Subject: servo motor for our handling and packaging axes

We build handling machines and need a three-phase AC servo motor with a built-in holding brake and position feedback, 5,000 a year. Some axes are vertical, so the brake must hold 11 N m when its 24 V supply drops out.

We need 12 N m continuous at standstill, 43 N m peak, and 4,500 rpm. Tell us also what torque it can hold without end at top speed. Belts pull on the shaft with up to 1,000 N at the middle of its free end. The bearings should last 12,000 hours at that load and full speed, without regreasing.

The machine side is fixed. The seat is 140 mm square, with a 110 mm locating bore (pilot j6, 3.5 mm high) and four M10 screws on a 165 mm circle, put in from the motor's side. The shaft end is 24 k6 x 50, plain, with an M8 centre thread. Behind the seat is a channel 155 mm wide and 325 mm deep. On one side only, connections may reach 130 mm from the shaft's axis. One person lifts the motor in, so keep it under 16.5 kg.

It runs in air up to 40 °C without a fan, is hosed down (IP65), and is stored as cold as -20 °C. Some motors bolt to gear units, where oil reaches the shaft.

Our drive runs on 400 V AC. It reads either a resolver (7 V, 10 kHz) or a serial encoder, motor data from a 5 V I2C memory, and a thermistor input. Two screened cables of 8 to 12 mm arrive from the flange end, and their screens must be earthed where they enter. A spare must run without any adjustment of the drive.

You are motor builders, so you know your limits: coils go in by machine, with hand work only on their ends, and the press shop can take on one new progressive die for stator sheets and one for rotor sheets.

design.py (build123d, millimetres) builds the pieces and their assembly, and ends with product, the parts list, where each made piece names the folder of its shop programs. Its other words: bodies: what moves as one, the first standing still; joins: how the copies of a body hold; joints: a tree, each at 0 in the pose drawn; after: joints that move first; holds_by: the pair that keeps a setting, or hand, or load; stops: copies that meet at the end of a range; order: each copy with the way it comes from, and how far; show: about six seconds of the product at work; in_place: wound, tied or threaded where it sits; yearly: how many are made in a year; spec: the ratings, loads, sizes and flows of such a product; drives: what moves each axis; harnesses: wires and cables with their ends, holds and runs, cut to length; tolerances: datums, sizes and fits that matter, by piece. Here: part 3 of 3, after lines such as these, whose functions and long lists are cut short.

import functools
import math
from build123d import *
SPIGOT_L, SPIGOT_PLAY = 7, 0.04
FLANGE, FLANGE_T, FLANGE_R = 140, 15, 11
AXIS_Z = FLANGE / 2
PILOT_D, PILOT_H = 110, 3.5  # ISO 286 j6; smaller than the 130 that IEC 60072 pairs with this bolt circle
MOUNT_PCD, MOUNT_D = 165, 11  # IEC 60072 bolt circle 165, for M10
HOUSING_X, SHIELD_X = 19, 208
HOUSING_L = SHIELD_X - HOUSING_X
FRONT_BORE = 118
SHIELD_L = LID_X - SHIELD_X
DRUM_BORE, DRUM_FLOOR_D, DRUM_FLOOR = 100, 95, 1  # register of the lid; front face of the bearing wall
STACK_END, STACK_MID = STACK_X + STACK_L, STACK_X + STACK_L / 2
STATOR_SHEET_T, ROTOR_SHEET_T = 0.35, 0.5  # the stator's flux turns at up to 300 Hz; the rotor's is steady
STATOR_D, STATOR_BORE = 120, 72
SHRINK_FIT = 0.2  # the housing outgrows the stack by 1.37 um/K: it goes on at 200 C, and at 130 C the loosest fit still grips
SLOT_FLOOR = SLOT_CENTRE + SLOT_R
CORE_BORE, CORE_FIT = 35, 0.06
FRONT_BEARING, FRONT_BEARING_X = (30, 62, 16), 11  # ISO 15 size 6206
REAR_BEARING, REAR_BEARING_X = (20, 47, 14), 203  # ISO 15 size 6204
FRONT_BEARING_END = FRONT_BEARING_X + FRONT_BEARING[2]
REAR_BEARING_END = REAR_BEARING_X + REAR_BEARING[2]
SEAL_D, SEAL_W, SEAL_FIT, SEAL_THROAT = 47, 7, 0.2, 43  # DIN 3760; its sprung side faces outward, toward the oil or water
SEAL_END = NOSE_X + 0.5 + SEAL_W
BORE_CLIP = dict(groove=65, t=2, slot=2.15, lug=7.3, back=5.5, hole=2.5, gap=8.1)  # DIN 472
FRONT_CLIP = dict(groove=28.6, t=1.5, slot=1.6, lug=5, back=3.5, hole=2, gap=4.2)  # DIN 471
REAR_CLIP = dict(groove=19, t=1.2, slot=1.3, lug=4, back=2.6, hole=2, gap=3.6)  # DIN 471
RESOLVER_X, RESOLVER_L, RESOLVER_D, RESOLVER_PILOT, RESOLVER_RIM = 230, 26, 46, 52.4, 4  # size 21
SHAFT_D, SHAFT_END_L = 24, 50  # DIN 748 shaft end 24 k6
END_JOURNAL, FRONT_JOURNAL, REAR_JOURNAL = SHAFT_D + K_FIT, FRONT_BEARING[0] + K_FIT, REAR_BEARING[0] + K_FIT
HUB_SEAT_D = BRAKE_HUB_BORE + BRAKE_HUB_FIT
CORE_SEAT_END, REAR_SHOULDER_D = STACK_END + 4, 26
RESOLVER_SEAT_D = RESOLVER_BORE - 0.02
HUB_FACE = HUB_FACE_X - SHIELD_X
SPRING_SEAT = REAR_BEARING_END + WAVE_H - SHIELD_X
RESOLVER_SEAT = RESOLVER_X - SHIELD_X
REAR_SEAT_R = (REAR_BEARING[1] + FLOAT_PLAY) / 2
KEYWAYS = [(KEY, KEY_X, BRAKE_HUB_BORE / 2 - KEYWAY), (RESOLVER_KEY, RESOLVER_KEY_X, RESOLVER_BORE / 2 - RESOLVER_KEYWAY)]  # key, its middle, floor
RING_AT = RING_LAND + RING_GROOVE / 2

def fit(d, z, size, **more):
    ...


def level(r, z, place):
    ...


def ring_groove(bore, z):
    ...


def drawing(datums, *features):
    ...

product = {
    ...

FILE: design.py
    "tolerances": {
        "Front flange": drawing([[FLANGE / 2 - 5, 0, 0], [PILOT_D / 2, 0, -1]], fit(PILOT_D, -1, [-0.009, 0.013]), fit(FRONT_BEARING[1], FRONT_BEARING_X + 5, "JS6", position=0.03),
                                fit(SEAL_D, SEAL_END - 2, "H8"), fit(FRONT_BORE - SPIGOT_PLAY, HOUSING_X + 1, "js7", position=0.03),
                                level(FRONT_BEARING[1] / 2 - 2, FRONT_BEARING_X, 0.05), level(FLANGE / 2 - 5, HOUSING_X, 0.05), ring_groove(FRONT_BORE, HOUSING_X + RING_AT),
                                level(FRONT_BEARING[1] / 2 + 1, FRONT_BEARING_END + BORE_CLIP["slot"], 0.05)),
        "Housing": drawing([[FLANGE / 2 - 5, 0, 0], [STATOR_D / 2, 0, HOUSING_L / 2]], fit(STATOR_D, HOUSING_L / 2, "H6"), fit(FRONT_BORE, SPIGOT_L, "H7", position=0.04),
                           level(FLANGE / 2 - 5, HOUSING_L, 0.1)),
        "Rear shield": drawing([[FLANGE / 2 - 5, 0, 0], [(STATOR_D - SPIGOT_PLAY) / 2, 0, -1]], fit(STATOR_D - SPIGOT_PLAY, -1, "js7"), fit(2 * REAR_SEAT_R, 0, "H6", position=0.03),
                               fit(RESOLVER_PILOT, RESOLVER_SEAT + 1, "H7", position=0.05), level(REAR_SEAT_R - 2, SPRING_SEAT, 0.05), ring_groove(STATOR_D, -RING_AT),
                               level(RESOLVER_PILOT / 2 - 1, RESOLVER_SEAT, 0.05), level(RESOLVER_PILOT / 2 + 2, HUB_FACE, 0.05), fit(DRUM_BORE, SHIELD_L - RING_AT, "H8")),
        "Rear lid": drawing([[DRUM_BORE / 2 + 2, 0, 0], [(DRUM_BORE - SPIGOT_PLAY) / 2, 0, -1]], fit(DRUM_BORE - SPIGOT_PLAY, -1, "h8"), ring_groove(DRUM_BORE, -RING_AT)),
        "Stator lamination": drawing([[SLOT_FLOOR + 3, 0, 0]], fit(STATOR_D + SHRINK_FIT, STATOR_SHEET_T / 2, "js7")),
        "Rotor lamination": drawing([[CORE_BORE / 2 + 2, 0, 0]], fit(CORE_BORE, ROTOR_SHEET_T / 2, "H8")),
        "Shaft": drawing([[FRONT_JOURNAL / 2, 0, FRONT_BEARING_X + 5], [FRONT_JOURNAL / 2 + 1.5, 0, FRONT_BEARING_END]], fit(END_JOURNAL, -SHAFT_END_L / 2, [-0.008, 0.005], position=0.02),
                         fit(FRONT_JOURNAL, FRONT_BEARING_X + 5, "h5"), fit(REAR_JOURNAL, REAR_BEARING_X + 5, "h5", position=0.02), level(REAR_SHOULDER_D / 2 - 1, REAR_BEARING_X, 0.05),
                         level(FRONT_BEARING[0] / 2 - 0.3, FRONT_BEARING_X - FRONT_CLIP["slot"], 0.05), level(REAR_BEARING[0] / 2 - 0.3, REAR_BEARING_END + REAR_CLIP["slot"], 0.04),
                         fit(HUB_SEAT_D, FRONT_BEARING_END + 3, "js6"), fit(CORE_BORE + CORE_FIT, STACK_MID, "h6"), fit(RESOLVER_SEAT_D, RESOLVER_X + 3, "js6", position=0.03),
                         *[{"at": [floor + 1, side * key[0] / 2, x], "place": 0.01} for key, x, floor in KEYWAYS for side in (-1, 1)]),  # the keyways' flanks
    },
    "spec": {"grams": 14700, "volts": 400, "ip": 65, "rpm": 4500, "celsius": [-20, 80], "ambient": 95,  # celsius: in store; ambient: the air round the boards, with the housing at 100 C
             "mates": [["Front flange-1", f"PCD {MOUNT_PCD}"], ["Shaft-1", "M8"]],
             "loads": [{"on": "Shaft-1", "newtons": 1000, "way": [0, 0, -1], "at": [-SHAFT_END_L / 2, 0, AXIS_Z]}, {"joint": "shaft", "newton_metres": 43}]},
}
